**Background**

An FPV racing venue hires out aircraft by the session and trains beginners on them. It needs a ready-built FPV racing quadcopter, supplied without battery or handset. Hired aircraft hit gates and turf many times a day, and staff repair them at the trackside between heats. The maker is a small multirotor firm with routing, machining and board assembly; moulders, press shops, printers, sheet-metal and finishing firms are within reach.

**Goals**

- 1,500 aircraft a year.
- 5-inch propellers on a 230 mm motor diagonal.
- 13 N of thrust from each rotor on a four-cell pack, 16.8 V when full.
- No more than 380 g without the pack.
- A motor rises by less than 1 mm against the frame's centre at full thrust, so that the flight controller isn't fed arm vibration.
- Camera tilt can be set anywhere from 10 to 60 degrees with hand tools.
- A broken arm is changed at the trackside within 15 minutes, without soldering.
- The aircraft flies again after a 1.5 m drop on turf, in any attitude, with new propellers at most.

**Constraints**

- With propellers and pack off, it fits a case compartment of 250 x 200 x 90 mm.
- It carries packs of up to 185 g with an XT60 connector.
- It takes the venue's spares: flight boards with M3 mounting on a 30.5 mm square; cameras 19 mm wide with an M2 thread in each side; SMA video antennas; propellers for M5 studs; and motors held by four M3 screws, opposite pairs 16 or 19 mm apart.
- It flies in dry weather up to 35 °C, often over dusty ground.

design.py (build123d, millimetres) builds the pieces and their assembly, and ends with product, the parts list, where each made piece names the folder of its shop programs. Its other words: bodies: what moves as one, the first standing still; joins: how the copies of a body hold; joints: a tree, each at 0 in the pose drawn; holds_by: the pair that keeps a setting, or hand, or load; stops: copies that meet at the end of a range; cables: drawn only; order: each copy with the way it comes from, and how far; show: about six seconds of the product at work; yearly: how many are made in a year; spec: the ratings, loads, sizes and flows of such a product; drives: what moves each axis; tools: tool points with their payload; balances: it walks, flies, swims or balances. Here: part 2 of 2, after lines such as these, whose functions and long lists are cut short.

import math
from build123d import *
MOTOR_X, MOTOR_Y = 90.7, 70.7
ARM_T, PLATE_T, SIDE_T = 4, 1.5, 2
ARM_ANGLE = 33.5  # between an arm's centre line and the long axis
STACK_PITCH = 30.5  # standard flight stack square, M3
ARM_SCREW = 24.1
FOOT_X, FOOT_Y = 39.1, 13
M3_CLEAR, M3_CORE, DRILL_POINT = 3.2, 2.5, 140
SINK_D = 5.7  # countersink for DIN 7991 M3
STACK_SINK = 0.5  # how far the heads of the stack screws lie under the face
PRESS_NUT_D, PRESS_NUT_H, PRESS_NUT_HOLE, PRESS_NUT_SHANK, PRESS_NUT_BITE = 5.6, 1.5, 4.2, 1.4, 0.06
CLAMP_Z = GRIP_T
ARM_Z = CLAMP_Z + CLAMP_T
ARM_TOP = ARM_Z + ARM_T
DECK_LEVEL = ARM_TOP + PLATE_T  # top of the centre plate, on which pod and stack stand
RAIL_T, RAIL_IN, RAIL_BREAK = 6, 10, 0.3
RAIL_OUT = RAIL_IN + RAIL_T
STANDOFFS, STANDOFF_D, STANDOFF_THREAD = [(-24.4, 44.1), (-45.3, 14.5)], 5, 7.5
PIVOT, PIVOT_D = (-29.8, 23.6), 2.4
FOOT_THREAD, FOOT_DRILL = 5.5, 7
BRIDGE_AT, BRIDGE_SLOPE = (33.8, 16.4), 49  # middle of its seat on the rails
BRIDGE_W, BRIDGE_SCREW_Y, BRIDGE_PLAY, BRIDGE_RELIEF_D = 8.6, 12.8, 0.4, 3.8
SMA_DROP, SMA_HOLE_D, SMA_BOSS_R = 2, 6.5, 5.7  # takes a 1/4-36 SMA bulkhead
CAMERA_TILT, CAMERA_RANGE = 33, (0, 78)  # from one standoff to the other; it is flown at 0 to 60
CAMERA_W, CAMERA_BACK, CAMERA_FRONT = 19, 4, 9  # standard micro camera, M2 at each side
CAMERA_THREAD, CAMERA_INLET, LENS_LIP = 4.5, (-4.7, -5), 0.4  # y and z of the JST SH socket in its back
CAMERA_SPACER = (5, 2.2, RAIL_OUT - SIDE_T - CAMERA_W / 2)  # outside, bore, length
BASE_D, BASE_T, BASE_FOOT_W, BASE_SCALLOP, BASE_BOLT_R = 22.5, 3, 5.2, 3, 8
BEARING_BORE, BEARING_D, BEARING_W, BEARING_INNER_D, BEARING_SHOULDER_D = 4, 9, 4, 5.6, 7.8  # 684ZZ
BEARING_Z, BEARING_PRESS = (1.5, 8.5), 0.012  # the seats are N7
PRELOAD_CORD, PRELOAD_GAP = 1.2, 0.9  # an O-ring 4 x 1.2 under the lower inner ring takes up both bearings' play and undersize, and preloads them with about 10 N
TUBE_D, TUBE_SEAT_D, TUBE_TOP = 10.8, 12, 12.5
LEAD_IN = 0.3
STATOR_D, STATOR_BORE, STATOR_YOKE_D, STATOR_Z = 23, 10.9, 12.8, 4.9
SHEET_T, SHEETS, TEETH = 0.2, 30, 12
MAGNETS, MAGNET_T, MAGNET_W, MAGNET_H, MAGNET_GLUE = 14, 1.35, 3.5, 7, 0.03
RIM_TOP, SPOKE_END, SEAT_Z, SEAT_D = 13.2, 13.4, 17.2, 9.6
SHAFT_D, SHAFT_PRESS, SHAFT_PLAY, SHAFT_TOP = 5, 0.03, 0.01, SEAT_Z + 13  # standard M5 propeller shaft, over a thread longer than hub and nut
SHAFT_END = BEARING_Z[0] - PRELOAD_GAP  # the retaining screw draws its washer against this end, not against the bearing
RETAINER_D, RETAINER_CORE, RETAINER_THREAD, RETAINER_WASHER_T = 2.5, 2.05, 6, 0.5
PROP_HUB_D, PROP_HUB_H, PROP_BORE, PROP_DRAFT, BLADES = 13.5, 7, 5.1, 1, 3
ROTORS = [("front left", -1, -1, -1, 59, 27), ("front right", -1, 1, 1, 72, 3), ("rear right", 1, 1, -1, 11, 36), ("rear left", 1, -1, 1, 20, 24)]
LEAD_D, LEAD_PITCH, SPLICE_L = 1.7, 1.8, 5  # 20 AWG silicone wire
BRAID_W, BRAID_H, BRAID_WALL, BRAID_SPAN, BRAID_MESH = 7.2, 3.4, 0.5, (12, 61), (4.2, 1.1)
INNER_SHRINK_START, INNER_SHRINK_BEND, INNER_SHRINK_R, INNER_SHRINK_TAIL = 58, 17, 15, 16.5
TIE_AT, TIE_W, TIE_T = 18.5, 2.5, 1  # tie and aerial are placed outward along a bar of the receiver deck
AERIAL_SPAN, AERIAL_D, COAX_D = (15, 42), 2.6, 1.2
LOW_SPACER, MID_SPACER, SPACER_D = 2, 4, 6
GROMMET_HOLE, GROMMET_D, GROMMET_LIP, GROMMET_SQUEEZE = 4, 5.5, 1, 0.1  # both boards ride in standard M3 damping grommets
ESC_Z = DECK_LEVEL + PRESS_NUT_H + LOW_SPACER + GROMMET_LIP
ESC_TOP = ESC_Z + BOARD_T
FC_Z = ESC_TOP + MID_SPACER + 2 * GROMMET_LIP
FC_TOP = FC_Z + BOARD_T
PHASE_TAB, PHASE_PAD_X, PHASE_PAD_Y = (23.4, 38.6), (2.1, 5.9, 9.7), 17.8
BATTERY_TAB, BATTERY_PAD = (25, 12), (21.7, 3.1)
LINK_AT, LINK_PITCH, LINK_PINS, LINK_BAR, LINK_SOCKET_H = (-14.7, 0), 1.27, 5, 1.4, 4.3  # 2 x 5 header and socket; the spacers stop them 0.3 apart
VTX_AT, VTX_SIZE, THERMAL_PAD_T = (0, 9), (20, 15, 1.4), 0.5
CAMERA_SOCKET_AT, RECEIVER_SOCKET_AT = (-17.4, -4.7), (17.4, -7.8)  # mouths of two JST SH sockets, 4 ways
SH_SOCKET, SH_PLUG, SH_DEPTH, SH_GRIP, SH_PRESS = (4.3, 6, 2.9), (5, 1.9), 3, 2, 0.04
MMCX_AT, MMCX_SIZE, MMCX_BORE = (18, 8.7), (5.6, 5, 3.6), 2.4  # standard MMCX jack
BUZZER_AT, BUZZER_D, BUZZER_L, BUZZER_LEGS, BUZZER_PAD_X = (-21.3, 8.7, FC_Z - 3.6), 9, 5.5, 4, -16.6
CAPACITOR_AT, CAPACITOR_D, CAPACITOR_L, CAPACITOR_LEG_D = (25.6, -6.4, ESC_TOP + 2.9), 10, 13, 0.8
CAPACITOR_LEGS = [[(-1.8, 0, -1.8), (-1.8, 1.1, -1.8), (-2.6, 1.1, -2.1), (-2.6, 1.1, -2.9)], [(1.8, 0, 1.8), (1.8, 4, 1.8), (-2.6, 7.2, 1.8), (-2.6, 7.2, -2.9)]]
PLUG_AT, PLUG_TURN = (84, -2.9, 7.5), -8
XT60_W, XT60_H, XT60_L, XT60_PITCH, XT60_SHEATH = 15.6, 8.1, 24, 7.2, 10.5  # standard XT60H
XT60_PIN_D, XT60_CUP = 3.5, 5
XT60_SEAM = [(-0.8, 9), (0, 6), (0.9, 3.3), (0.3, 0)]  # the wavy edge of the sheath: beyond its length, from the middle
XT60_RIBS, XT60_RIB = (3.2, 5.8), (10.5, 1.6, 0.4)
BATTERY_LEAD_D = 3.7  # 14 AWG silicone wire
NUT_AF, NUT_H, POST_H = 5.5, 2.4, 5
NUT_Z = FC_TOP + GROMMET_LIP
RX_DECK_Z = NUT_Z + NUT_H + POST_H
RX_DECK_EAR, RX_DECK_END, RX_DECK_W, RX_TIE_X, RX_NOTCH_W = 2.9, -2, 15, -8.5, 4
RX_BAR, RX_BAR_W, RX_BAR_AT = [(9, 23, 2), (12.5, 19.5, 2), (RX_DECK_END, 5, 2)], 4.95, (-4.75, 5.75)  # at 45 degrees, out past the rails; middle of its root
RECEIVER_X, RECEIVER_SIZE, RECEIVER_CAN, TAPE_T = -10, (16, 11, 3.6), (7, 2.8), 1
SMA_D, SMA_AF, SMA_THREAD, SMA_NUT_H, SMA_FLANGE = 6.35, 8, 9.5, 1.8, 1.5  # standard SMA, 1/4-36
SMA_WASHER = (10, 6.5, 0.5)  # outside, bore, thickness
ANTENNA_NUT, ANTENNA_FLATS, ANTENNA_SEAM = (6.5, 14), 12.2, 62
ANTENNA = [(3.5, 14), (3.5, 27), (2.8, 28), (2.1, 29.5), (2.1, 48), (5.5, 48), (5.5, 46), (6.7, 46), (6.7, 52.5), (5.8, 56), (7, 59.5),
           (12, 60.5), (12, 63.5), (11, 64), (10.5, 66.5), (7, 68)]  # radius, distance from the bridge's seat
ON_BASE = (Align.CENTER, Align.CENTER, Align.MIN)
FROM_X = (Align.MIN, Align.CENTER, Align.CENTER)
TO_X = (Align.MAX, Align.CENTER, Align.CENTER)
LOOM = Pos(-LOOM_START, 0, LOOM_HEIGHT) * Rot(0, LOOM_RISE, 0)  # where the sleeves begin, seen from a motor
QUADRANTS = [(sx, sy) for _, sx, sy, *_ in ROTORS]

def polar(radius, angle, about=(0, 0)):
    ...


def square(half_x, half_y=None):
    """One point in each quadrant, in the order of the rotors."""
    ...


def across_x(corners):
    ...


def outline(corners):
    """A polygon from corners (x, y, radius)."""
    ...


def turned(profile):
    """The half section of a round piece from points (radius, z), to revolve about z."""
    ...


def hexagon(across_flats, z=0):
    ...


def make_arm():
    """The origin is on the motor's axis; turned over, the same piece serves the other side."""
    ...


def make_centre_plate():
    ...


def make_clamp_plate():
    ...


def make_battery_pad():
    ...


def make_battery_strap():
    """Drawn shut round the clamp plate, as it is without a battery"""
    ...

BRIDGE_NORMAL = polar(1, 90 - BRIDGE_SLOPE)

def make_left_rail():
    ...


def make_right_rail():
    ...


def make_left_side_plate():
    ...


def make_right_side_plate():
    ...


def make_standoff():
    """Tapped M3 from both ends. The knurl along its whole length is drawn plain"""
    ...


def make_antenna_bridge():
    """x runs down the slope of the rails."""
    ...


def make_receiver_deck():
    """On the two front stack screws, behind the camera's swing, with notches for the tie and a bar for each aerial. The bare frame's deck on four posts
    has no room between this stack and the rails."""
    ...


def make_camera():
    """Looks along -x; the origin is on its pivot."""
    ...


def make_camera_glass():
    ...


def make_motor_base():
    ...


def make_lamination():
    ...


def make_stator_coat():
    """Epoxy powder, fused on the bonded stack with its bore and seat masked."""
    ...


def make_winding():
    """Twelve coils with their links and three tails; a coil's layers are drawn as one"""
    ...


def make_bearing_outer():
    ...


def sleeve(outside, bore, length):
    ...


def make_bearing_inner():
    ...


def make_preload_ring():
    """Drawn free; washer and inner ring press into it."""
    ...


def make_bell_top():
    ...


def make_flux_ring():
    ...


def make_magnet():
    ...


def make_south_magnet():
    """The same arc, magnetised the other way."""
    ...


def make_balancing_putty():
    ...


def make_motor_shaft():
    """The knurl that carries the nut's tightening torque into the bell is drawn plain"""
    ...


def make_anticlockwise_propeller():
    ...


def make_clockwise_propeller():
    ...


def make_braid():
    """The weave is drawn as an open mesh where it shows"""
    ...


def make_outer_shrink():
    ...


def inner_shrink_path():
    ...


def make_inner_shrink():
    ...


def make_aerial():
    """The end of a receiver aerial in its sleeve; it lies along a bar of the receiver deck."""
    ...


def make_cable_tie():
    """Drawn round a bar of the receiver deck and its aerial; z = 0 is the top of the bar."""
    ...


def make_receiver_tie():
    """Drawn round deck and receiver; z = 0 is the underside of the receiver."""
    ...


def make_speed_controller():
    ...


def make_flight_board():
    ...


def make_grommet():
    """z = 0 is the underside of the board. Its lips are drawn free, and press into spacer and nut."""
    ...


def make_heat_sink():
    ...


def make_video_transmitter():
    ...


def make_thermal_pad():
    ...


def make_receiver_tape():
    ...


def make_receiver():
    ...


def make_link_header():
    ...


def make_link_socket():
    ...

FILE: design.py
def make_signal_socket():
    """JST SH side entry; the mouth is at x = 0 and faces +x."""
    with BuildPart() as socket:
        with Locations((0, 0, SH_SOCKET[2] / 2)):
            Box(*SH_SOCKET, align=TO_X)
            Box(SH_DEPTH, *SH_PLUG, align=TO_X, mode=Mode.SUBTRACT)
        with Locations((-SH_SOCKET[0], 0, 0.15)), GridLocations(0, 1, 1, 4):
            Box(0.7, 0.3, 0.3, align=TO_X)  # solder tails
    return socket.part


def make_signal_plug():
    with BuildPart() as plug:
        with Locations((0, 0, SH_SOCKET[2] / 2)):
            Box(SH_DEPTH, SH_PLUG[0] + SH_PRESS, SH_PLUG[1], align=TO_X)
            Box(SH_GRIP, SH_PLUG[0], SH_PLUG[1] + 0.6, align=FROM_X)
            with Locations((SH_GRIP, 0, 0)):
                Box(0.9, SH_PLUG[0] + 2, SH_PLUG[1] + 0.6, align=TO_X)  # ears to pull it by
    return plug.part


def make_mmcx_jack():
    with BuildPart() as jack:
        with Locations((0, 0, MMCX_SIZE[2] / 2)):
            Box(*MMCX_SIZE, align=TO_X)
            with Locations((-MMCX_SIZE[0], 0, 0)):
                Box(1.2, 2.8, MMCX_SIZE[2], align=FROM_X, mode=Mode.SUBTRACT)
            Cylinder(MMCX_BORE / 2, 2 * SH_DEPTH, rotation=(0, 90, 0), mode=Mode.SUBTRACT)
    return jack.part


MMCX_OUTLET = (2.3, 0, 5.5)


def make_mmcx_plug():
    """Right-angle plug; its cable leaves upward."""
    with BuildPart() as plug:
        with Locations((0, 0, MMCX_SIZE[2] / 2)):
            Cylinder(MMCX_BORE / 2, 2 * SH_DEPTH, rotation=(0, 90, 0))
            with Locations((MMCX_OUTLET[0], 0, 0)):
                Box(3.4, 3.4, 3.4)
                Cylinder(1.1, MMCX_OUTLET[2] - MMCX_SIZE[2] / 2, align=ON_BASE)
    return plug.part


def make_buzzer():
    """Faces -x; its two legs are bent up to the underside of the flight board."""
    reach, rise = BUZZER_PAD_X - BUZZER_AT[0], FC_Z - BUZZER_AT[2]
    with BuildPart() as buzzer:
        with Locations(Rot(0, -90, 0)):
            Cylinder(BUZZER_D / 2, BUZZER_L, align=ON_BASE)
        fillet(buzzer.edges().group_by(Axis.X)[0], 0.5)
        with Locations(Location((-BUZZER_L, 0, 0), (0, -90, 0))):
            Hole(1, 1)  # sound port
        for y in (-BUZZER_LEGS / 2, BUZZER_LEGS / 2):
            with BuildLine() as leg:
                FilletPolyline((0, y, 0), (reach, y, 0), (reach, y, rise), radius=1.5)
            with BuildSketch(Plane.YZ), Locations((y, 0)):
                Circle(0.45)
            sweep(path=leg.wire())
    return buzzer.part


def make_capacitor():
    """Lies along -y; its legs are bent down to the battery pads. Their sleeves are left off"""
    r = CAPACITOR_D / 2
    with BuildPart() as can:
        with BuildSketch():
            Polygon((0, 0), (0, 0.2 - CAPACITOR_L), (r - 1.2, 0.2 - CAPACITOR_L), (r - 1.2, -CAPACITOR_L), (r - 0.5, -CAPACITOR_L), (r, 0.5 - CAPACITOR_L),
                    (r, -2.9), (r - 0.4, -2.2), (r, -1.5), (r, -0.5), (r - 0.5, 0), align=None)
        revolve(axis=Axis.Y)
        with Locations(*[Location((0, -CAPACITOR_L, 0), (0, turn, 0)) for turn in (45, 135)]):
            Box(CAPACITOR_D - 3, 0.8, 0.4, mode=Mode.SUBTRACT)  # scores of the vent
        for points, bend in zip(CAPACITOR_LEGS, (0.45, 2)):
            with BuildLine() as leg:
                FilletPolyline(points, radius=bend)
            with BuildSketch(Plane.XZ), Locations(points[0][::2]):
                Circle(CAPACITOR_LEG_D / 2)
            sweep(path=leg.wire())
            with Locations(Vector(points[-1]) + Vector(0.5, 0, 0)):  # the leg's end lies flat on its pad
                Box(4.5, CAPACITOR_LEG_D + 0.1, 0.5, align=(Align.MAX, Align.CENTER, Align.MIN))
    return can.part


def xt60_section(x, grow=0.0, radius=0.6):
    """Keyed by two bevels on the negative side."""
    w, h = XT60_W / 2 + grow, XT60_H / 2 + grow
    half = [(-w, h, radius), (w - 2.6, h, radius), (w, h - 2.6, radius)]
    with BuildSketch(Plane.YZ.offset(x)) as sketch:
        add(outline(half + across_x(half)))
    return sketch.sketch


def sheath_side():
    """All that lies behind the seam between sheath and plug."""
    seam = [(XT60_SHEATH + x, y) for x, y in XT60_SEAM]
    seam += [(x, -y) for x, y in reversed(seam[:-1])]
    with BuildPart() as side:
        with BuildSketch():
            with BuildLine():
                Spline(seam)
                Polyline(seam[-1], (-1, seam[-1][1]), (-1, seam[0][1]), seam[0])
            make_face()
        extrude(amount=XT60_H, both=True)
    return side.part


def make_battery_plug():
    """The mouth faces +x; x = 0 is the back of its sheath."""
    with BuildPart() as plug:
        extrude(xt60_section(XT60_SHEATH), XT60_L - XT60_SHEATH, dir=(1, 0, 0))
        extrude(xt60_section(XT60_SHEATH - 1, 0.3), 3, dir=(1, 0, 0))
        add(sheath_side(), mode=Mode.SUBTRACT)
        extrude(xt60_section(XT60_L, -0.9), 8, dir=(-1, 0, 0), mode=Mode.SUBTRACT)
        with Locations((XT60_SHEATH, 0, 0)), GridLocations(0, XT60_PITCH, 1, 2):
            Cylinder(XT60_PIN_D / 2, XT60_L, rotation=(0, 90, 0), mode=Mode.SUBTRACT)
    return plug.part


def make_battery_pin():
    with BuildPart() as pin:
        with Locations(Location((XT60_CUP, 0, 0), (0, 90, 0))):
            Cylinder(XT60_PIN_D / 2, XT60_L - XT60_CUP - 1.5, align=ON_BASE)
        fillet(pin.edges().group_by(Axis.X)[-1], 1)
    return pin.part


def make_battery_sheath():
    with BuildPart() as sheath:
        extrude(xt60_section(0, 0.2, 2.5), XT60_SHEATH + 2, dir=(1, 0, 0))
        add(sheath_side(), mode=Mode.INTERSECT)
        chamfer(sheath.faces().sort_by(Axis.X)[0].edges(), 0.4)
        with GridLocations(0, XT60_PITCH, 1, 2):
            Cylinder(4.8 / 2, 2 * XT60_L, rotation=(0, 90, 0), mode=Mode.SUBTRACT)
        length, width, height = XT60_RIB
        for side in (-1, 1):  # ribs for the fingers
            with BuildSketch(Plane.XY.offset(side * (XT60_H / 2 + 0.2))), Locations(*[(x, -0.5) for x in XT60_RIBS]):
                SlotOverall(length - 1, width, rotation=90)
            extrude(amount=side * height, taper=45)
    return sheath.part


# ================================================================ video antenna, along z from the bridge's seat
SMA_OUTLET = (-5.5, 0, -SMA_FLANGE - 2.2)


def make_sma_bulkhead():
    """Right-angle bulkhead jack; its cable leaves up the slope"""
    with BuildPart() as jack:
        Cylinder(SMA_D / 2, PLATE_T + SMA_THREAD, align=ON_BASE)
        extrude(hexagon(SMA_AF), -SMA_FLANGE)
        with Locations((0, 0, SMA_OUTLET[2])):
            Box(4.4, 4.4, 4.4)
            with Locations(Rot(0, -90, 0)):
                Cylinder(1.2, -SMA_OUTLET[0], align=ON_BASE)
    return jack.part


def nut(across_flats, height, thread):
    corner = across_flats / math.sqrt(3)
    bevel = (corner - across_flats / 2) * 0.6
    with BuildPart() as part:
        extrude(hexagon(across_flats), height)
        revolve(turned([(thread / 2, 0), (across_flats / 2 - 0.1, 0), (corner + 0.1, bevel + 0.1), (corner + 0.1, height - bevel - 0.1),
                        (across_flats / 2 - 0.1, height), (thread / 2, height)]), Axis.Z, mode=Mode.INTERSECT)
    return part.part


def make_sma_washer():
    """Its teeth are left off"""
    return sleeve(*SMA_WASHER)


def make_sma_nut():
    return nut(SMA_AF, SMA_NUT_H, SMA_D)


def make_antenna_coupling():
    low, high = ANTENNA_NUT
    with BuildPart() as coupling:
        with Locations((0, 0, low)):
            add(nut(SMA_AF, high - low, SMA_D))
        with Locations((0, 0, PLATE_T + SMA_THREAD)):
            Cylinder(SMA_D / 2, high - PLATE_T - SMA_THREAD, align=ON_BASE)
    return coupling.part


def make_antenna():
    with BuildPart() as antenna:
        revolve(turned([(0, ANTENNA[0][1]), *ANTENNA, (0, ANTENNA[-1][1])]), Axis.Z)
        fillet([e for e in antenna.edges().filter_by(GeomType.CIRCLE) if e.arc_center.Z > 50], 0.6)
        with BuildSketch():  # flats on the collar of the cap
            Circle(ANTENNA_FLATS)
            RegularPolygon(ANTENNA_FLATS / 2, 6, major_radius=False, mode=Mode.SUBTRACT)
        extrude(amount=ANTENNA[9][1], mode=Mode.SUBTRACT)
        rim = max(radius for radius, _ in ANTENNA)
        revolve(turned([(rim - 0.3, ANTENNA_SEAM), (rim + 0.3, ANTENNA_SEAM - 0.4), (rim + 0.3, ANTENNA_SEAM + 0.4)]), Axis.Z, mode=Mode.SUBTRACT)  # seam of its lid
    return antenna.part


# ================================================================ screws, nuts and spacers
def cap_screw(d, length, head_d, key):
    with BuildPart() as screw:
        revolve(turned([(0, -length), (d / 2 - 0.3, -length), (d / 2, 0.3 - length), (d / 2, 0), (head_d / 2, 0), (head_d / 2, d - 0.25), (head_d / 2 - 0.25, d), (0, d)]), Axis.Z)
        extrude(hexagon(key, d), -0.55 * d, mode=Mode.SUBTRACT)
    return screw.part


def button_screw(d, length, head_d, head_h, key):
    with BuildPart() as screw:
        with BuildSketch(Plane.XZ):
            with BuildLine():
                Polyline((0.65 * key, head_h), (0, head_h), (0, -length), (d / 2 - 0.3, -length), (d / 2, 0.3 - length), (d / 2, 0), (head_d / 2, 0), (head_d / 2, 0.25))
                RadiusArc((0.65 * key, head_h), (head_d / 2, 0.25), 0.55 * head_d)
            make_face()
        revolve(axis=Axis.Z)
        extrude(hexagon(key, head_h), -0.65 * head_h, mode=Mode.SUBTRACT)
    return screw.part


def countersunk_screw(length):
    """DIN 7991 M3; the top of the head is on z = 0."""
    with BuildPart() as screw:
        revolve(turned([(0, -length), (1.2, -length), (1.5, 0.3 - length), (1.5, 1.5 - SINK_D / 2), (SINK_D / 2 - 0.1, -0.1), (SINK_D / 2 - 0.1, 0), (0, 0)]), Axis.Z)
        extrude(hexagon(2), -1.2, mode=Mode.SUBTRACT)
    return screw.part


SCREW_LENGTH = {"Motor screw": 7, "Foot screw": 10, "Arm screw": 10, "Camera screw": 10, "Retaining screw": 5,
                "Side screw": 12, "Bridge screw": 6, "Rear stack screw": 26, "Front stack screw": 35}
PROP_NUT_H = 5


def make_motor_screw():
    return cap_screw(3, SCREW_LENGTH["Motor screw"], 5.5, 2.5)


def make_foot_screw():
    return cap_screw(3, SCREW_LENGTH["Foot screw"], 5.5, 2.5)


def make_camera_screw():
    return cap_screw(2, SCREW_LENGTH["Camera screw"], 3.8, 1.5)


def make_arm_screw():
    return button_screw(3, SCREW_LENGTH["Arm screw"], 5.7, 1.65, 2)


def make_retaining_screw():
    return button_screw(RETAINER_D, SCREW_LENGTH["Retaining screw"], 4.7, 1.4, 1.5)


def make_side_screw():
    return countersunk_screw(SCREW_LENGTH["Side screw"])


def make_bridge_screw():
    return countersunk_screw(SCREW_LENGTH["Bridge screw"])


def make_rear_stack_screw():
    return countersunk_screw(SCREW_LENGTH["Rear stack screw"])


def make_front_stack_screw():
    return countersunk_screw(SCREW_LENGTH["Front stack screw"])


def make_retaining_washer():
    return sleeve(6, 2.7, RETAINER_WASHER_T)


def make_propeller_nut():
    with BuildPart() as part:
        add(nut(8, PROP_NUT_H - 1.3, SHAFT_D))
        revolve(turned([(SHAFT_D / 2, 0), (5.6, 0), (5.6, 0.6), (3.8, 1.6), (3.8, PROP_NUT_H - 0.6), (3.2, PROP_NUT_H), (SHAFT_D / 2, PROP_NUT_H)]), Axis.Z)
    return part.part


def make_press_nut():
    """z = 0 is the top of the plate. The knurl of its shank is drawn plain"""
    shank, body = (PRESS_NUT_HOLE + PRESS_NUT_BITE) / 2, PRESS_NUT_D / 2
    with BuildPart() as part:
        revolve(turned([(3 / 2, -PRESS_NUT_SHANK), (shank - 0.15, -PRESS_NUT_SHANK), (shank, LEAD_IN - PRESS_NUT_SHANK), (shank, 0), (body, 0),
                        (body, PRESS_NUT_H), (3 / 2, PRESS_NUT_H)]), Axis.Z)
    return part.part


def make_stack_nut():
    return nut(NUT_AF, NUT_H, 3)


def make_deck_post():
    return nut(NUT_AF, POST_H, 3)


def make_low_spacer():
    return sleeve(SPACER_D, M3_CLEAR, LOW_SPACER)


def make_middle_spacer():
    return sleeve(SPACER_D, M3_CLEAR, MID_SPACER)


def make_camera_spacer():
    return sleeve(*CAMERA_SPACER)


# ================================================================ places
def heading(sx, sy):
    return ARM_ANGLE * sx * sy + (180 if sx < 0 else 0)


FLIP, FLATS = Rot(180, 0, 0), Rot(0, 0, 30)
MOTORS = [Pos(sx * MOTOR_X, sy * MOTOR_Y, ARM_TOP) * Rot(0, 0, heading(sx, sy)) for sx, sy in QUADRANTS]
BELLS = [Pos(sx * MOTOR_X, sy * MOTOR_Y, ARM_TOP) * Rot(0, 0, spokes) for _, sx, sy, _, spokes, _ in ROTORS]
PROPS = [Pos(sx * MOTOR_X, sy * MOTOR_Y, ARM_TOP + SEAT_Z) * Rot(0, 0, blade) for _, sx, sy, _, _, blade in ROTORS]
ARMS = [motor * Pos(0, 0, -ARM_T / 2) * Rot(180 * (sx != sy), 0, 0) for motor, (sx, sy) in zip(MOTORS, QUADRANTS)]
LOOMS = [motor * LOOM for motor in MOTORS]
LOOM_ENDS = [loom * Rot(180 * (sx != sy), 0, 0) for loom, (sx, sy) in zip(LOOMS, QUADRANTS)]
POSTS = square(STACK_PITCH / 2)
BRIDGE = Pos(BRIDGE_AT[0], 0, DECK_LEVEL + BRIDGE_AT[1]) * Rot(0, BRIDGE_SLOPE, 0)
SMA = BRIDGE * Pos(SMA_DROP, 0, 0)
CAMERA = Pos(PIVOT[0], 0, DECK_LEVEL + PIVOT[1]) * Rot(0, CAMERA_TILT, 0)
SOCKETS = [Pos(*CAMERA_SOCKET_AT, FC_TOP) * Rot(0, 0, 180), Pos(*RECEIVER_SOCKET_AT, FC_TOP)]
CAMERA_PLUG = CAMERA * Pos(CAMERA_BACK, *CAMERA_INLET) * Pos(0, 0, -SH_SOCKET[2] / 2)
POLES = [bell * Rot(0, 0, 360 / MAGNETS * k) for bell in BELLS for k in range(MAGNETS)]
MMCX = Pos(*MMCX_AT, FC_TOP)
PLUG = Pos(PLUG_AT) * Rot(0, 0, PLUG_TURN)
# the bars of the receiver deck, with x outward along them, and the side on which each lies
AERIAL_BARS = [(Pos(RX_BAR_AT[0], side * RX_BAR_AT[1], RX_DECK_Z + PLATE_T) * Rot(0, 0, 45 * side), side) for side in (1, -1)]
RECEIVER = Pos(RECEIVER_X, 0, RX_DECK_Z + PLATE_T + TAPE_T)


def upright(y):
    """Stands a flat piece of the pod on the centre plate, with its z = 0 at y."""
    return Pos(0, y, DECK_LEVEL) * Rot(90, 0, 0)


def outward(x, height, y):
    """A place on the side of the pod whose z points away from the middle."""
    return Pos(x, y, DECK_LEVEL + height) * Rot(-90 if y > 0 else 90, 0, 0)


def copies(piece, places):
    return [place * piece for place in places]


if __name__ == "__main__":
    assembly = Compound(children=[
        Pos(0, 0, CLAMP_Z) * make_clamp_plate(),  # Clamp plate-1
        *copies(make_arm(), ARMS),  # Arm
        Pos(0, 0, ARM_TOP) * make_centre_plate(),  # Centre plate-1
        *copies(make_press_nut(), [Pos(*at, DECK_LEVEL) for at in POSTS]),  # Press nut
        *copies(make_arm_screw(), [Pos(*at, DECK_LEVEL) for at in square(ARM_SCREW)]),  # Arm screw
        *copies(make_battery_pad(), [Rot(0, 0, 0), Rot(0, 0, 180)]),  # Battery pad
        Pos(0, 0, CLAMP_Z) * make_battery_strap(),  # Battery strap-1
        *copies(make_motor_base(), MOTORS),  # Motor base
        *copies(make_motor_screw(), [m * Pos(*polar(BASE_BOLT_R, 45 + 90 * k), -ARM_T) * FLIP for m in MOTORS for k in range(4)]),  # Motor screw
        *copies(make_lamination(), [m * Pos(0, 0, STATOR_Z + k * SHEET_T) for m in MOTORS for k in range(SHEETS)]),  # Lamination
        *copies(make_stator_coat(), MOTORS),  # Stator coat
        *copies(make_winding(), MOTORS),  # Winding
        *copies(make_bearing_outer(), [m * Pos(0, 0, z) for m in MOTORS for z in BEARING_Z]),  # Bearing outer
        *copies(make_bearing_inner(), [m * Pos(0, 0, z) for m in MOTORS for z in BEARING_Z]),  # Bearing inner
        *copies(make_motor_shaft(), BELLS),  # Motor shaft
        *copies(make_bell_top(), BELLS),  # Bell top
        *copies(make_flux_ring(), BELLS),  # Flux ring
        *copies(make_magnet(), POLES[0::2]),  # Magnet
        *copies(make_south_magnet(), POLES[1::2]),  # South magnet
        *copies(make_balancing_putty(), [b * Rot(0, 0, 45) for b in BELLS]),  # Balancing putty
        *copies(make_preload_ring(), [b * Pos(0, 0, SHAFT_END + PRELOAD_GAP / 2) for b in BELLS]),  # Preload ring
        *copies(make_retaining_washer(), [b * Pos(0, 0, SHAFT_END) * FLIP for b in BELLS]),  # Retaining washer
        *copies(make_retaining_screw(), [b * Pos(0, 0, SHAFT_END - RETAINER_WASHER_T) * FLIP for b in BELLS]),  # Retaining screw
        *copies(make_clockwise_propeller(), PROPS[0::2]),  # Clockwise propeller
        *copies(make_anticlockwise_propeller(), PROPS[1::2]),  # Anticlockwise propeller
        *copies(make_propeller_nut(), [p * Pos(0, 0, PROP_HUB_H) for p in PROPS]),  # Propeller nut
        *copies(make_outer_shrink(), LOOMS),  # Outer shrink
        *copies(make_braid(), LOOMS),  # Braid
        *copies(make_inner_shrink(), LOOM_ENDS),  # Inner shrink
        *copies(make_front_stack_screw(), [Pos(*at, CLAMP_Z + STACK_SINK) * FLIP for at in POSTS[:2]]),  # Front stack screw
        *copies(make_rear_stack_screw(), [Pos(*at, CLAMP_Z + STACK_SINK) * FLIP for at in POSTS[2:]]),  # Rear stack screw
        *copies(make_low_spacer(), [Pos(*at, DECK_LEVEL + PRESS_NUT_H) for at in POSTS]),  # Low spacer
        Pos(0, 0, ESC_Z) * make_speed_controller(),  # Speed controller-1
        *copies(make_grommet(), [Pos(*at, z) for z in (ESC_Z, FC_Z) for at in POSTS]),  # Grommet
        Pos(*LINK_AT, ESC_TOP) * make_link_header(),  # Link header-1
        Pos(CAPACITOR_AT) * make_capacitor(),  # Capacitor-1
        PLUG * make_battery_plug(),  # Battery plug-1
        *copies(make_battery_pin(), [PLUG * Pos(0, s * XT60_PITCH / 2, 0) for s in (-1, 1)]),  # Battery pin
        PLUG * make_battery_sheath(),  # Battery sheath-1
        *copies(make_middle_spacer(), [Pos(*at, ESC_TOP + GROMMET_LIP) for at in POSTS]),  # Middle spacer
        Pos(0, 0, FC_Z) * make_flight_board(),  # Flight board-1
        Pos(*LINK_AT, FC_Z - LINK_SOCKET_H) * make_link_socket(),  # Link socket-1
        Pos(BUZZER_AT) * make_buzzer(),  # Buzzer-1
        Pos(*VTX_AT, FC_TOP) * make_video_transmitter(),  # Video transmitter-1
        Pos(*VTX_AT, FC_TOP + VTX_SIZE[2]) * make_thermal_pad(),  # Thermal pad-1
        Pos(*VTX_AT, FC_TOP + VTX_SIZE[2] + THERMAL_PAD_T) * make_heat_sink(),  # Heat sink-1
        *copies(make_signal_socket(), SOCKETS),  # Signal socket
        *copies(make_signal_plug(), [*SOCKETS, CAMERA_PLUG]),  # Signal plug
        MMCX * make_mmcx_jack(),  # MMCX jack-1
        MMCX * make_mmcx_plug(),  # MMCX plug-1
        *copies(make_stack_nut(), [Pos(*at, NUT_Z) * FLATS for at in POSTS] + [Pos(*at, RX_DECK_Z + PLATE_T) * FLATS for at in POSTS[:2]]),  # Stack nut
        *copies(make_deck_post(), [Pos(*at, NUT_Z + NUT_H) * FLATS for at in POSTS[:2]]),  # Deck post
        Pos(0, 0, RX_DECK_Z) * make_receiver_deck(),  # Receiver deck-1
        RECEIVER * Pos(0, 0, -TAPE_T) * make_receiver_tape(),  # Receiver tape-1
        RECEIVER * make_receiver(),  # Receiver-1
        RECEIVER * Pos(RX_TIE_X - RECEIVER_X, 0, 0) * Rot(0, 0, 180) * make_receiver_tie(),  # Receiver tie-1
        *copies(make_aerial(), [bar * Pos(AERIAL_SPAN[1], 0, AERIAL_D / 2) for bar, _ in AERIAL_BARS]),  # Aerial
        *copies(make_cable_tie(), [bar * Pos(TIE_AT, 0, 0) * Rot(0, 0, 90 - 90 * s) for bar, s in AERIAL_BARS]),  # Cable tie
        upright(-RAIL_IN) * make_left_rail(),  # Left rail-1
        upright(RAIL_IN) * make_right_rail(),  # Right rail-1

        *copies(make_foot_screw(), [Pos(*at, ARM_Z) * FLIP for at in square(FOOT_X, FOOT_Y)]),  # Foot screw
        *copies(make_standoff(), [upright(RAIL_IN) * Pos(*at) for at in STANDOFFS]),  # Standoff
        upright(SIDE_T - RAIL_OUT) * make_left_side_plate(),  # Left side plate-1
        upright(RAIL_OUT - SIDE_T) * make_right_side_plate(),  # Right side plate-1
        *copies(make_side_screw(), [outward(*at, s * RAIL_OUT) for s in (-1, 1) for at in STANDOFFS]),  # Side screw
        CAMERA * make_camera(),  # Camera-1
        CAMERA * make_camera_glass(),  # Camera glass-1
        *copies(make_camera_spacer(), [outward(*PIVOT, s * CAMERA_W / 2) for s in (-1, 1)]),  # Camera spacer
        *copies(make_camera_screw(), [outward(*PIVOT, s * RAIL_OUT) for s in (-1, 1)]),  # Camera screw
        BRIDGE * make_antenna_bridge(),  # Antenna bridge-1
        *copies(make_bridge_screw(), [BRIDGE * Pos(0, s * BRIDGE_SCREW_Y, PLATE_T) for s in (-1, 1)]),  # Bridge screw
        SMA * make_sma_bulkhead(),  # SMA bulkhead-1
        SMA * Pos(0, 0, PLATE_T) * make_sma_washer(),  # SMA washer-1
        SMA * Pos(0, 0, PLATE_T + SMA_WASHER[2]) * make_sma_nut(),  # SMA nut-1
        SMA * make_antenna_coupling(),  # Antenna coupling-1
        SMA * make_antenna(),  # Antenna-1
    ])


# ================================================================ product
def named(piece, *numbers):
    return [f"{piece}-{n}" for n in numbers]


def of_motor(piece, motor, each):
    """The copies of a piece that belong to motor 1 to 4."""
    return named(piece, *range((motor - 1) * each + 1, motor * each + 1))


def point(place, *at):
    return [round(v, 3) for v in (place * Pos(*at)).position]


def way(place, *direction):
    return [round(v, 4) for v in (place * Pos(*direction)).position - place.position]


def via(place, at, direction, body="frame"):
    return [body, point(place, *at), way(place, *direction)]


def thread(d, pitch, start, end, male=False):
    return {"male": male, "d": d, "pitch": pitch, "from": list(start), "to": list(end)}


def made(name, material, finish, **more):
    return {name: {"folder": name.lower().replace(" ", "_"), "material": material, "finish": finish, **more}}


def bought(name, sold_as, material, finish, grams, **more):
    return {name: {"bought": sold_as, "material": material, "finish": finish, "grams": grams, **more}}


def din7991(name, grams):
    length = SCREW_LENGTH[name]
    return bought(name, f"countersunk socket screw M3 x {length}, DIN 7991, 12.9, fully threaded", "steel", BLACK_NICKEL, grams, threads=[thread(3, 0.5, (0, 0, -1.4), (0, 0, -length), True)])


def put(copy_names, direction, travel, **more):
    return {"put": [copy_names] if isinstance(copy_names, str) else copy_names, "from": list(direction), "travel": travel, **more}


WORLD, UP, DOWN, LEFT, RIGHT = Pos(0, 0, 0), (0, 0, 1), (0, 0, -1), (0, -1, 0), (0, 1, 0)
FOUR = (1, 2, 3, 4)
LAMINATE, CARBON, BLACK_NICKEL, BLACK, ALLOY = "phenolic laminate", "#2b2c30 plastic", "blackened steel", "black plastic", "aluminium 7075-T6"
TRIM, TRIM_PLATE = "#8a817b anodised", "#8a817b plastic"
PROPELLER = ["Clockwise propeller-1", "Anticlockwise propeller-1", "Clockwise propeller-2", "Anticlockwise propeller-2"]
CAMERA_UNIT, XT60, PAGODA = "FPV camera 19 x 19, 600 TVL, 2.1 mm lens, M2 brass inserts, 5 V 0.5 W", "XT60H-M battery plug with sheath, 60 A", "5.8 GHz pagoda antenna, SMA plug"
RX_UNIT = "2.4 GHz serial receiver with two aerials, 5 V 0.3 W"


def rail_threads(side):
    seat = Vector(*BRIDGE_AT, side * (BRIDGE_SCREW_Y - RAIL_IN))
    feet = [thread(3, 0.5, (x, 0, side * (FOOT_Y - RAIL_IN)), (x, FOOT_THREAD, side * (FOOT_Y - RAIL_IN))) for x in (-FOOT_X, FOOT_X)]
    return feet + [thread(3, 0.5, seat, seat - Vector(*BRIDGE_NORMAL, 0) * 5)]


PIECES = {
    **made("Arm", "carbon fibre laminate", CARBON), **made("Centre plate", LAMINATE, CARBON), **made("Receiver deck", LAMINATE, CARBON),
    **made("Left side plate", LAMINATE, TRIM_PLATE), **made("Right side plate", LAMINATE, TRIM_PLATE), **made("Antenna bridge", LAMINATE, TRIM_PLATE),
    **made("Clamp plate", ALLOY, TRIM), **made("Left rail", ALLOY, TRIM, threads=rail_threads(1)), **made("Right rail", ALLOY, TRIM, threads=rail_threads(-1)),
    **made("Standoff", "aluminium 6061-T6", "#a58f7c anodised"), **made("Heat sink", "aluminium 6061-T6", "#2f3034 anodised"),
    **made("Camera spacer", "aluminium 6061-T6", "#2f3034 anodised"), **made("Battery pad", "rubber EPDM", "black rubber"),
    **made("Motor base", ALLOY, "aluminium"), **made("Bell top", ALLOY, "aluminium"), **made("Flux ring", "mild steel S235", "#2c2d31 paint"),
    **made("Motor shaft", "stainless steel 420", "stainless steel"),
    **made("Lamination", "electrical steel NO20", "steel"),
    **bought("Stator coat", "insulating epoxy resin powder, class H, fused on 0.15 thick", "resin", "#4d5a3a plastic", 0.35),
    **made("Clockwise propeller", "PC", "#8f8f93 plastic"), **made("Anticlockwise propeller", "PC", "#8f8f93 plastic"),
    **made("Speed controller", "FR4", BLACK), **made("Flight board", "FR4", BLACK),
    **bought("Winding", "enamelled copper wire 0.6, 200 C, 8 turns on each of 12 teeth, 3 phases in delta, 2450 rpm/V, 40 A", "copper", "copper", 4.6),
    **bought("Magnet", "arc magnet N52SH, 7 x 3.5 x 1.35, north on its hollow face", "neodymium", "nickel", 0.25),
    **bought("South magnet", "arc magnet N52SH, 7 x 3.5 x 1.35, south on its hollow face", "neodymium", "nickel", 0.25),
    **bought("Balancing putty", "balancing putty, filled epoxy resin", "resin", "blue plastic", 0.01),
    "Preload ring": {"bought": f"ORING {BEARING_BORE}x{PRELOAD_CORD}", "material": "rubber NBR"},
    "Bearing outer": {"bought": "BEARING 684"}, "Bearing inner": {"bought": "BEARING 684"},
    **{name: {"bought": f"{standard}x{SCREW_LENGTH[name]}", "finish": BLACK_NICKEL} for name, standard in
       (("Foot screw", "ISO4762 M3"), ("Camera screw", "ISO4762 M2"), ("Arm screw", "ISO7380 M3"), ("Retaining screw", "ISO7380 M2.5"))},
    **bought("Motor screw", "motor screw, socket cap M3 x 7, 12.9", "steel", BLACK_NICKEL, 0.8, threads=[thread(3, 0.5, (0, 0, 0), (0, 0, -SCREW_LENGTH["Motor screw"]), True)]),
    **din7991("Side screw", 0.7), **din7991("Bridge screw", 0.4), **din7991("Rear stack screw", 1.3), **din7991("Front stack screw", 1.8),
    **bought("Retaining washer", "plain washer 2.7 x 6 x 0.5, brass", "brass", "brass", 0.1),
    **bought("Propeller nut", "flanged nylon-insert lock nut M5, low form, aluminium", "aluminium", "#26272b anodised", 0.6, threads=[thread(5, 0.8, (0, 0, 0), (0, 0, PROP_NUT_H))]),
    **bought("Press nut", "knurled press nut M3 for laminate plate of 1.5, hole 4.2", "steel", "zinc steel", 0.27,
             threads=[thread(3, 0.5, (0, 0, -PRESS_NUT_SHANK), (0, 0, PRESS_NUT_H))]),
    **bought("Stack nut", "hexagon nut M3, nylon", "pa6", BLACK, 0.05, threads=[thread(3, 0.5, (0, 0, 0), (0, 0, NUT_H))]),
    **bought("Deck post", "hexagon standoff M3 x 5, female-female, nylon", "pa6", BLACK, 0.11, threads=[thread(3, 0.5, (0, 0, 0), (0, 0, POST_H))]),
    **bought("Low spacer", "round spacer M3 x 2, bore 3.2, outside 6, nylon", "pa6", BLACK, 0.05),
    **bought("Middle spacer", "round spacer M3 x 4, bore 3.2, outside 6, nylon", "pa6", BLACK, 0.09),
    **bought("Grommet", "silicone damping grommet M3 for a 4 mm hole, 1.6 mm board", "silicone", "black rubber", 0.06, flexible=True),
    **bought("Battery strap", "hook-and-loop battery strap, 15 x 200", "fabric", "black fabric", 3),
    **bought("Braid", "braided polyester sleeve, 6 mm", "PET", "#cdb387 plastic", 0.4, flexible=True),
    **bought("Outer shrink", "adhesive-lined heat-shrink tube, 8 mm", "polyolefin", "#38393d plastic", 0.55, flexible=True),
    **bought("Inner shrink", "adhesive-lined heat-shrink tube, 8 mm, short", "polyolefin", "#38393d plastic", 0.25, flexible=True),
    **bought("Cable tie", "cable tie 2.5 x 100, nylon, 80 N", "pa66", BLACK, 0.1, flexible=True),
    **bought("Receiver tie", "cable tie 2.5 x 100, nylon, 80 N", "pa66", BLACK, 0.2, flexible=True),
    **bought("Link header", "pin header 2x5, 1.27 mm pitch, surface mount", "pa6", BLACK, 0.12),
    **bought("Link socket", "pin header, female 2x5, 1.27 mm pitch, surface mount", "pa6", BLACK, 0.2),
    **bought("Signal socket", "JST SH socket SM04B-SRSS-TB, 4 ways", "pa6", "#efe6cf plastic", 0.1),
    **bought("Signal plug", "JST SH plug SHR-04V-S-B, 4 ways", "pa6", "white plastic", 0.05),
    **bought("MMCX jack", "MMCX jack for board edge", "brass", "gold", 0.5), **bought("MMCX plug", "MMCX right-angle plug", "brass", "gold", 0.5),
    **bought("Video transmitter", "5.8 GHz video transmitter module, 48 channels, 600 mW, 5 V 2.5 W", "FR4 and tin plate", "nickel", 1.5),
    **bought("Thermal pad", "adhesive thermal pad 0.5, 3 W/mK", "acrylic", "grey plastic", 0.3),
    **bought("Buzzer", "active buzzer 9 x 5.5, 5 V 30 mA", "PBT", BLACK, 0.8),
    **bought("Capacitor", "electrolytic capacitor 470 uF 35 V, low ESR, 10 x 13", "aluminium", "#59657d plastic", 1.7),
    **bought("Battery plug", XT60, "pa6", "#f2b72e plastic", 1.2), **bought("Battery pin", XT60, "brass", "gold", 1.2), **bought("Battery sheath", XT60, "pa6", "#555a6b plastic", 0.9),
    **bought("Receiver", RX_UNIT, "FR4", "#5d9c7c plastic", 1.5), **bought("Aerial", "2.4 GHz sleeved aerial on 1.13 coaxial cable", "polyolefin", BLACK, 0.3),
    **bought("Receiver tape", "double-sided foam tape, 1 mm", "foam", "black foam", 0.05),
    **bought("Camera", CAMERA_UNIT, "ABS", "#33343a plastic", 7.5,
             threads=[thread(2, 0.4, (0, s * CAMERA_W / 2, 0), (0, s * (CAMERA_W / 2 - CAMERA_THREAD), 0)) for s in (-1, 1)]),
    **bought("Camera glass", CAMERA_UNIT, "glass", "clear", 0.5),
    **bought("SMA bulkhead", "SMA right-angle bulkhead jack", "brass", "gold", 3.2, threads=[thread(SMA_D, 0.706, (0, 0, 0), (0, 0, PLATE_T + SMA_THREAD), True)]),
    **bought("SMA washer", "toothed lock washer for SMA bulkhead", "phosphor bronze", "gold", 0.2),
    **bought("SMA nut", "SMA bulkhead nut 1/4-36", "brass", "gold", 0.35, threads=[thread(SMA_D, 0.706, (0, 0, 0), (0, 0, SMA_NUT_H))]),
    **bought("Antenna coupling", PAGODA, "brass", "gold", 2, threads=[thread(SMA_D, 0.706, (0, 0, ANTENNA_NUT[0]), (0, 0, PLATE_T + SMA_THREAD))]),
    **bought("Antenna", PAGODA, "ABS and coaxial cable", "#38393d plastic", 7),
}


def magnets(m):
    """North and south take turns round the ring."""
    return of_motor("Magnet", m, MAGNETS // 2) + of_motor("South magnet", m, MAGNETS // 2)


def rotor_copies(m):
    return [f"Motor shaft-{m}", f"Bell top-{m}", f"Flux ring-{m}", *magnets(m), f"Balancing putty-{m}", *of_motor("Bearing inner", m, 2),
            f"Preload ring-{m}", f"Retaining washer-{m}", f"Retaining screw-{m}", PROPELLER[m - 1], f"Propeller nut-{m}"]


def motor_joins(m):
    """The sheets are bonded to each other and, as a stack, on the tube; the coat clings to all of them."""
    base, shaft, bell, ring, coat = (f"{piece}-{m}" for piece in ("Motor base", "Motor shaft", "Bell top", "Flux ring", "Stator coat"))
    sheets = of_motor("Lamination", m, SHEETS)
    return [[bell, shaft, "press"], [ring, bell, "glue"], *[[magnet, ring, "glue"] for magnet in magnets(m)], [f"Balancing putty-{m}", bell, "glue"],
            *[[outer, base, "press"] for outer in of_motor("Bearing outer", m, 2)],
            *[[sheet, under, "glue"] for sheet, under in zip(sheets, [base, *sheets])], [coat, sheets[-1], "glue"], [f"Winding-{m}", coat, "tie"],
            [f"Outer shrink-{m}", f"Winding-{m}", "glue"], [f"Outer shrink-{m}", f"Braid-{m}", "glue"], [f"Inner shrink-{m}", f"Braid-{m}", "glue"]]


def locked_threads():
    """Screws and what they go into, with removable thread-locker."""
    rails = ["Left rail-1" if sy < 0 else "Right rail-1" for _, sy in QUADRANTS]
    return [*[(f"Retaining screw-{m}", f"Motor shaft-{m}") for m in FOUR], *[(screw, f"Motor base-{m}") for m in FOUR for screw in of_motor("Motor screw", m, 4)],
            *[(screw, "Clamp plate-1") for screw in named("Arm screw", *FOUR)], *zip(named("Foot screw", *FOUR), rails),
            *zip(named("Side screw", *FOUR), named("Standoff", 1, 2, 1, 2)), *zip(named("Bridge screw", 1, 2), rails),
            *[(screw, "Camera-1") for screw in named("Camera screw", 1, 2)]]


def motor_steps(m):
    sheets, bearings = of_motor("Lamination", m, SHEETS), list(zip(of_motor("Bearing outer", m, 2), of_motor("Bearing inner", m, 2)))
    # the sheets go from the die on to a keyed mandrel, and their varnish is baked there; then the stack is coated and wound
    stator = [{"put": sheets[:1]}, *[put(sheet, UP, 5) for sheet in sheets[1:]], {"put": [f"Stator coat-{m}"], "in_place": "poured"},
              {"put": [f"Winding-{m}"], "in_place": "wound"}]
    # last of all the bell is spun and balanced to 0.03 g mm (G6.3)
    bell = [{"put": [f"Bell top-{m}"]}, put(f"Motor shaft-{m}", DOWN, 22), put(f"Flux ring-{m}", DOWN, 10), put(of_motor("Magnet", m, MAGNETS // 2), DOWN, 16),
            put(of_motor("South magnet", m, MAGNETS // 2), DOWN, 16), {"put": [f"Balancing putty-{m}"], "in_place": "poured"}]
    motor = [{"put": [f"Motor base-{m}"]}, put(list(bearings[0]), DOWN, 8), put(list(bearings[1]), UP, 8),
             {"group": f"stator {m}", "steps": stator}, put(f"@stator {m}", UP, 14), {"group": f"bell {m}", "steps": bell}, put(f"@bell {m}", UP, 14),
             put(f"Preload ring-{m}", DOWN, 8), put(f"Retaining washer-{m}", DOWN, 8), put(f"Retaining screw-{m}", DOWN, 8)]
    loom = [{"put": [f"Braid-{m}"]}, put(f"Outer shrink-{m}", way(LOOMS[m - 1], 1, 0, 0), 48), put(f"Inner shrink-{m}", way(LOOMS[m - 1], -1, 0, 0), 5)]
    return [{"group": f"motor {m}", "steps": motor}, put(f"@motor {m}", UP, 15), put(of_motor("Motor screw", m, 4), DOWN, 10),
            {"group": f"loom {m}", "steps": loom}, {"put": [f"@loom {m}"], "path": [way(LOOMS[m - 1], -SPLICE_L - 0.5, 0, 0), [0, 0, 20]]}]


def phase_lead(m, k):
    """Lead k (-1, 0, 1) of motor m, from its winding through the sleeves to its pad; lead 1 goes to the pad nearest the waist."""
    (sx, sy), loom = QUADRANTS[m - 1], LOOM_ENDS[m - 1]
    path, side = inner_shrink_path(), k * LEAD_PITCH
    mouth = loom * Pos(path @ 1) * Rot(0, 0, -INNER_SHRINK_BEND)
    tail = mouth * Pos(INNER_SHRINK_TAIL, 0, 0)
    pad = (sx * PHASE_PAD_X[1 - k], sy * PHASE_PAD_Y, ESC_TOP + LEAD_D / 2)
    inward = (-1, 0, 0)
    return {"d": LEAD_D, "finish": "black rubber", "through": [
        via(loom, (-SPLICE_L, side, 0), inward), via(loom, (-BRAID_SPAN[1], side, 0), inward), via(tail, (0, side, 0), inward), via(mouth, (1 - k, side, 0), inward), via(WORLD, pad, (0, -sy, 0))]}


def battery_lead(side, finish):
    z = ESC_TOP + BATTERY_LEAD_D / 2
    return {"d": BATTERY_LEAD_D, "finish": finish, "through": [
        via(WORLD, (BATTERY_PAD[0] - 1, side * BATTERY_PAD[1], z), (1, 0, 0)), via(WORLD, (48, side * 2.5 - 0.5, z - 4), (1, -0.02, -0.25)),
        via(PLUG, (0, side * XT60_PITCH / 2, 0), (1, 0, 0)), via(PLUG, (XT60_CUP, side * XT60_PITCH / 2, 0), (1, 0, 0))]}


def camera_wire(k, finish):
    """65 long, with a plug at each end; it lies in a loop under the camera, for the tilt and for plugging in while the pod is lifted."""
    y = CAMERA_SOCKET_AT[1] - k
    loop = [((-22.4, y, 22.4), DOWN), ((-22.4, y, 16), DOWN), ((-26.4, y, 12), (-1, 0, 0)), ((-41, y, 12), (-1, 0, 0)), ((-44.5, y, 15.5), UP),
            ((-41, y, 19), (1, 0, 0)), ((-29, y, 19), (1, 0, 0)), ((-25.3, y, 22.7), UP)]
    return {"d": 0.8, "finish": finish, "through": [
        via(SOCKETS[0], (SH_GRIP, k, SH_SOCKET[2] / 2), (1, 0, 0)), *[via(WORLD, *step) for step in loop],
        via(CAMERA_PLUG, (SH_GRIP, -k, SH_SOCKET[2] / 2), (-1, 0, 0), "camera")]}


def pigtail():
    """Some 80 long; it lies in a loop between the rails, so that it can be plugged in while the pod is lifted."""
    loop = [((15, 7.5, 37), (-1, -0.1, 0.45)), ((2, 6.5, 43), (-1, 0, 0.45)), ((-4, 0, 45.7), LEFT), ((2, -6.5, 43), (1, 0, -0.45)), ((14, -5, 38.5), (1, 0.35, -0.4)),
            ((23.5, 0, 33), (0.7, 0.1, -0.7))]
    return {"d": COAX_D, "finish": "black rubber", "through": [via(MMCX, MMCX_OUTLET, UP), *[via(WORLD, *step) for step in loop], via(SMA, SMA_OUTLET, (1, 0, 0))]}


def receiver_wire(k, finish):
    y = RECEIVER_SOCKET_AT[1] + k
    return {"d": 0.8, "finish": finish, "through": [
        via(SOCKETS[1], (SH_GRIP, k, SH_SOCKET[2] / 2), (1, 0, 0)), via(WORLD, (23.2, y + 0.4, FC_TOP + 4.8), UP), via(WORLD, (19, y + 1.5, FC_TOP + 8.4), (-1, 0.2, 0.15)),
        via(RECEIVER, (RECEIVER_SIZE[0] / 2, k - 1, 0.9), (-1, 0, 0))]}


def aerial_lead(bar, side):
    return {"d": COAX_D, "finish": "black rubber", "through": [
        via(RECEIVER, (RECEIVER_SIZE[0] / 2 - 1, side * 3.5, RECEIVER_SIZE[2] - 0.7), (0.8, side * 0.6, 0)),
        via(bar, (AERIAL_SPAN[0], 0, AERIAL_D / 2), (1, 0, 0))]}


# Supply rails
#   VBAT  7.4 to 21 V from a 2 to 5 cell pack, which the pilot supplies: XT60 plug, 14 AWG leads, two shunts, speed controller.
#         40 A a motor; 160 A in all for bursts of seconds, about 25 A as the mean of a flight. These motors and propellers take their 40 A at 16.8 V:
#         the flight processor counts the cells, and on five holds the throttle to 80%, which is 16.8 V again. Each bridge's processor backs off
#         when its own sensor reads 140 C. There is no fuse, and pulling the plug is the only isolation; the buzzer sounds when the pack is low.
#   9 V   0.5 A from a step-down converter on the speed controller, for the gate drivers; on two cells it follows the pack
#   5 V   3 A from the step-down converter on the flight board, which takes VBAT through the link header; it is dead without the pack
#   4.6 V 0.2 A through one diode from 5 V or another from USB, for the flight board's 3.3 V only; nothing flows back to 5 V or VBAT
#   3.3 V from one regulator on each board, for the processors, the gyroscope and the display chip
# Loads
#   motors 1 to 4: one three-phase bridge each on the speed controller, three 20 AWG leads; no brakes or encoders, the bridge brakes and senses the rotor
#   camera: 5 V, ground and video on pins 4, 3 and 2 of the front JST SH socket, to a like socket in the camera's back
#   receiver: 5 V, ground and serial data on pins 1, 2 and 3 of the rear one, and two aerials
#   video transmitter: 5 V on the board, coaxial pigtail from the MMCX jack to the SMA bulkhead; buzzer: 5 V through a transistor
#   stop: the handset's arming switch, or loss of its signal, makes the flight processor stop all four bridges
CABLES = [*[phase_lead(m, k) for m in FOUR for k in (-1, 0, 1)], battery_lead(-1, "red plastic"), battery_lead(1, "black rubber"),
          *[camera_wire(pin - 2.5, f"{colour} plastic") for pin, colour in ((4, "red"), (3, "black"), (2, "yellow"))],
          *[receiver_wire(pin - 2.5, f"{colour} plastic") for pin, colour in ((1, "red"), (2, "black"), (3, "yellow"))],
          *[aerial_lead(*bar) for bar in AERIAL_BARS], pigtail()]

BRIDGE_OUT = way(BRIDGE, 0, 0, 1)
ORDER = [
    # the stack screws hold the two plates in line, still slack; each arm slides in between them until its slot meets the screw, and is pinned by its own screw
    {"put": ["Clamp plate-1"]}, {"group": "centre plate", "steps": [{"put": ["Centre plate-1"]}, put(named("Press nut", *FOUR), UP, 5)]},
    put(named("Front stack screw", 1, 2) + named("Rear stack screw", 1, 2), DOWN, 40), put("@centre plate", UP, 30),
    *[step for m, (_, sy) in zip(FOUR, QUADRANTS) for step in (put(f"Arm-{m}", (0, sy, 0), 30), put(f"Arm screw-{m}", UP, 12))],
    *[step for m in FOUR for step in motor_steps(m)],
    put(named("Low spacer", *FOUR), UP, 30),
    {"group": "battery lead", "steps": [{"put": ["Battery plug-1", *named("Battery pin", 1, 2)]}, put("Battery sheath-1", way(PLUG, -1, 0, 0), 8)]},
    {"group": "speed controller", "steps": [{"put": ["Speed controller-1"]}, put("Link header-1", UP, 5), put("Capacitor-1", UP, 10),
                                            put(named("Grommet", *FOUR), UP, 5)]},
    put("@speed controller", UP, 28), put("@battery lead", UP, 30), put(named("Middle spacer", *FOUR), UP, 25),
    {"group": "flight board", "steps": [{"put": ["Flight board-1"]}, put(["Link socket-1", "Buzzer-1"], DOWN, 10),
                                        put(["Video transmitter-1", "MMCX jack-1", *named("Signal socket", 1, 2)], UP, 6), put("Thermal pad-1", UP, 6), put("Heat sink-1", UP, 6),
                                        put(named("Grommet", 5, 6, 7, 8), UP, 5)]},
    put("@flight board", UP, 25), put(named("Stack nut", *FOUR), UP, 15), put(named("Deck post", 1, 2), UP, 14),
    put("Receiver deck-1", UP, 8), put(named("Stack nut", 5, 6), UP, 6), put("Receiver tape-1", UP, 6), put("Receiver-1", UP, 6),
    {"put": ["Receiver tie-1"], "in_place": "tied"}, put("Signal plug-2", (1, 0, 0), 5),
    put(named("Aerial", 1, 2), UP, 12), {"put": named("Cable tie", 1, 2), "in_place": "tied"},
    {"group": "pod", "steps": [
        {"put": ["Left rail-1"]}, put("Left side plate-1", LEFT, 6), put(named("Standoff", 1, 2), RIGHT, 6), put(named("Side screw", 1, 2), LEFT, 15),
        put("Right rail-1", RIGHT, 6), put("Right side plate-1", RIGHT, 6), put(named("Side screw", 3, 4), RIGHT, 15),
        put(["Camera-1", "Camera glass-1"], way(CAMERA, -1, 0, 0), 35), put(named("Camera spacer", 1, 2), (1, 0, -0.3), 18),
        put("Camera screw-1", LEFT, 13), put("Camera screw-2", RIGHT, 13), put("Signal plug-3", way(CAMERA, 1, 0, 0), 5),
        {"group": "bridge", "steps": [{"put": ["Antenna bridge-1"]}, put("SMA bulkhead-1", way(BRIDGE, 0, 0, -1), 13), put("SMA washer-1", BRIDGE_OUT, 12),
                                      put("SMA nut-1", BRIDGE_OUT, 12)]},
        put("@bridge", BRIDGE_OUT, 12), put(named("Bridge screw", 1, 2), BRIDGE_OUT, 10)]},
    # the pod's two leads are plugged in while it is held over the frame; the foot screws then line the arms up, and all frame screws are drawn tight
    put("Signal plug-1", (-1, 0, 0), 5), put("MMCX plug-1", (1, 0, 0), 5),
    put("@pod", UP, 45), put(named("Foot screw", *FOUR), DOWN, 14), put(["Antenna coupling-1", "Antenna-1"], BRIDGE_OUT, 10),
    put(named("Battery pad", 1, 2), DOWN, 6), {"put": ["Battery strap-1"], "in_place": "threaded"}, put(PROPELLER, UP, 16), put(named("Propeller nut", *FOUR), UP, 8)]

product = {
    "name": "FPV racing quadcopter, 5 inch, 230 mm",
    "yearly": 1500,
    "pieces": PIECES,
    "bodies": {"frame": ["Centre plate-1"], **{f"{name} rotor": rotor_copies(m) for m, (name, *_) in zip(FOUR, ROTORS)},
               "camera": ["Camera-1", "Camera glass-1", "Signal plug-3", *named("Camera spacer", 1, 2), *named("Camera screw", 1, 2)]},
    "joins": [*[join for m in FOUR for join in motor_joins(m)], *[[*pair, "glue"] for pair in locked_threads()],
              *[[press_nut, "Centre plate-1", "press"] for press_nut in named("Press nut", *FOUR)],
              *[[pad, "Clamp plate-1", "glue"] for pad in named("Battery pad", 1, 2)],
              ["Battery strap-1", "Clamp plate-1", "tie"],  # it runs loose in its channel until it is drawn round a pack
              *[[part, "Speed controller-1", "solder"] for part in ("Link header-1", "Capacitor-1")],
              *[[part, "Flight board-1", "solder"] for part in ("Link socket-1", "Buzzer-1", "Video transmitter-1", "MMCX jack-1", *named("Signal socket", 1, 2))],
              ["Thermal pad-1", "Video transmitter-1", "glue"], ["Heat sink-1", "Thermal pad-1", "glue"],
              *[[f"Signal plug-{n}", f"Signal socket-{n}", "press"] for n in (1, 2)], ["Signal plug-3", "Camera-1", "press"], ["MMCX plug-1", "MMCX jack-1", "press"],
              ["Receiver tape-1", "Receiver deck-1", "glue"], ["Receiver-1", "Receiver tape-1", "glue"], ["Receiver tie-1", "Receiver deck-1", "tie"],
              *[[f"Cable tie-{n}", other, how] for n in (1, 2) for other, how in (("Receiver deck-1", "tie"), (f"Aerial-{n}", "tie"))]],
    "joints": [*[{"name": f"{name} rotor", "type": "hinge", "on": "frame", "moves": f"{name} rotor", "at": point(motor, 0, 0, TUBE_TOP), "axis": list(UP)}
                 for (name, *_), motor in zip(ROTORS, MOTORS)],
               # each camera screw is locked in the camera and turns with it; its head and the spacer pinch the side plate
               {"name": "camera tilt", "type": "hinge", "on": "frame", "moves": "camera", "at": point(CAMERA, 0, 0, 0), "axis": list(RIGHT),
                "range": [angle - CAMERA_TILT for angle in CAMERA_RANGE], "holds_by": ["Camera spacer-1", "Left side plate-1"]}],
    # the lens meets the lower standoff when level, and the upper one at full tilt
    "stops": [{"joint": "camera tilt", "at": CAMERA_RANGE[0] - CAMERA_TILT, "between": ["Camera-1", "Standoff-2"]},
              {"joint": "camera tilt", "at": CAMERA_RANGE[1] - CAMERA_TILT, "between": ["Camera-1", "Standoff-1"]}],
    # 2450 rpm/V gives 3.9 N mm an ampere: 0.1 N m at 26 A, 0.155 N m at 40 A. On four cells that is 41,200 rpm free, and about 28,000 under the propeller
    "drives": [{"joint": f"{name} rotor", "by": [f"Winding-{m}", f"Flux ring-{m}"], "rated": 0.1, "peak": 0.155, "speed": 41200 * 6, "brake": False}
               for m, (name, *_) in zip(FOUR, ROTORS)],
    "tools": [{"on": "Clamp plate-1", "at": [0, 0, 0], "payload_kg": 0.185}],
    "balances": True,
    "cables": CABLES,
    "order": ORDER,
    "show": [{"move": {"camera tilt": CAMERA_RANGE[0] + 5 - CAMERA_TILT}, "seconds": 0.8}, {"move": {"camera tilt": CAMERA_RANGE[1] - 18 - CAMERA_TILT}, "seconds": 1},
             {"light": True, "seconds": 0.3},
             {"move": {f"{name} rotor": turn * 360 for name, _, _, turn, *_ in ROTORS}, "seconds": 1.2},
             {"move": {f"{name} rotor": turn * 2880 for name, _, _, turn, *_ in ROTORS}, "seconds": 3, "steady": True}],
    "spec": {"grams": 351, "volts": 16.8, "mates": [["Speed controller-1", "holes 30.5"], ["Flight board-1", "holes 30.5"]],
             # full thrust on a front and a rear arm; the other two are their mirror images
             "loads": [{"on": f"Motor shaft-{m}", "newtons": 13, "way": list(UP), "at": point(PROPS[m - 1], 0, 0, PROP_HUB_H)} for m in (1, 3)]},
}
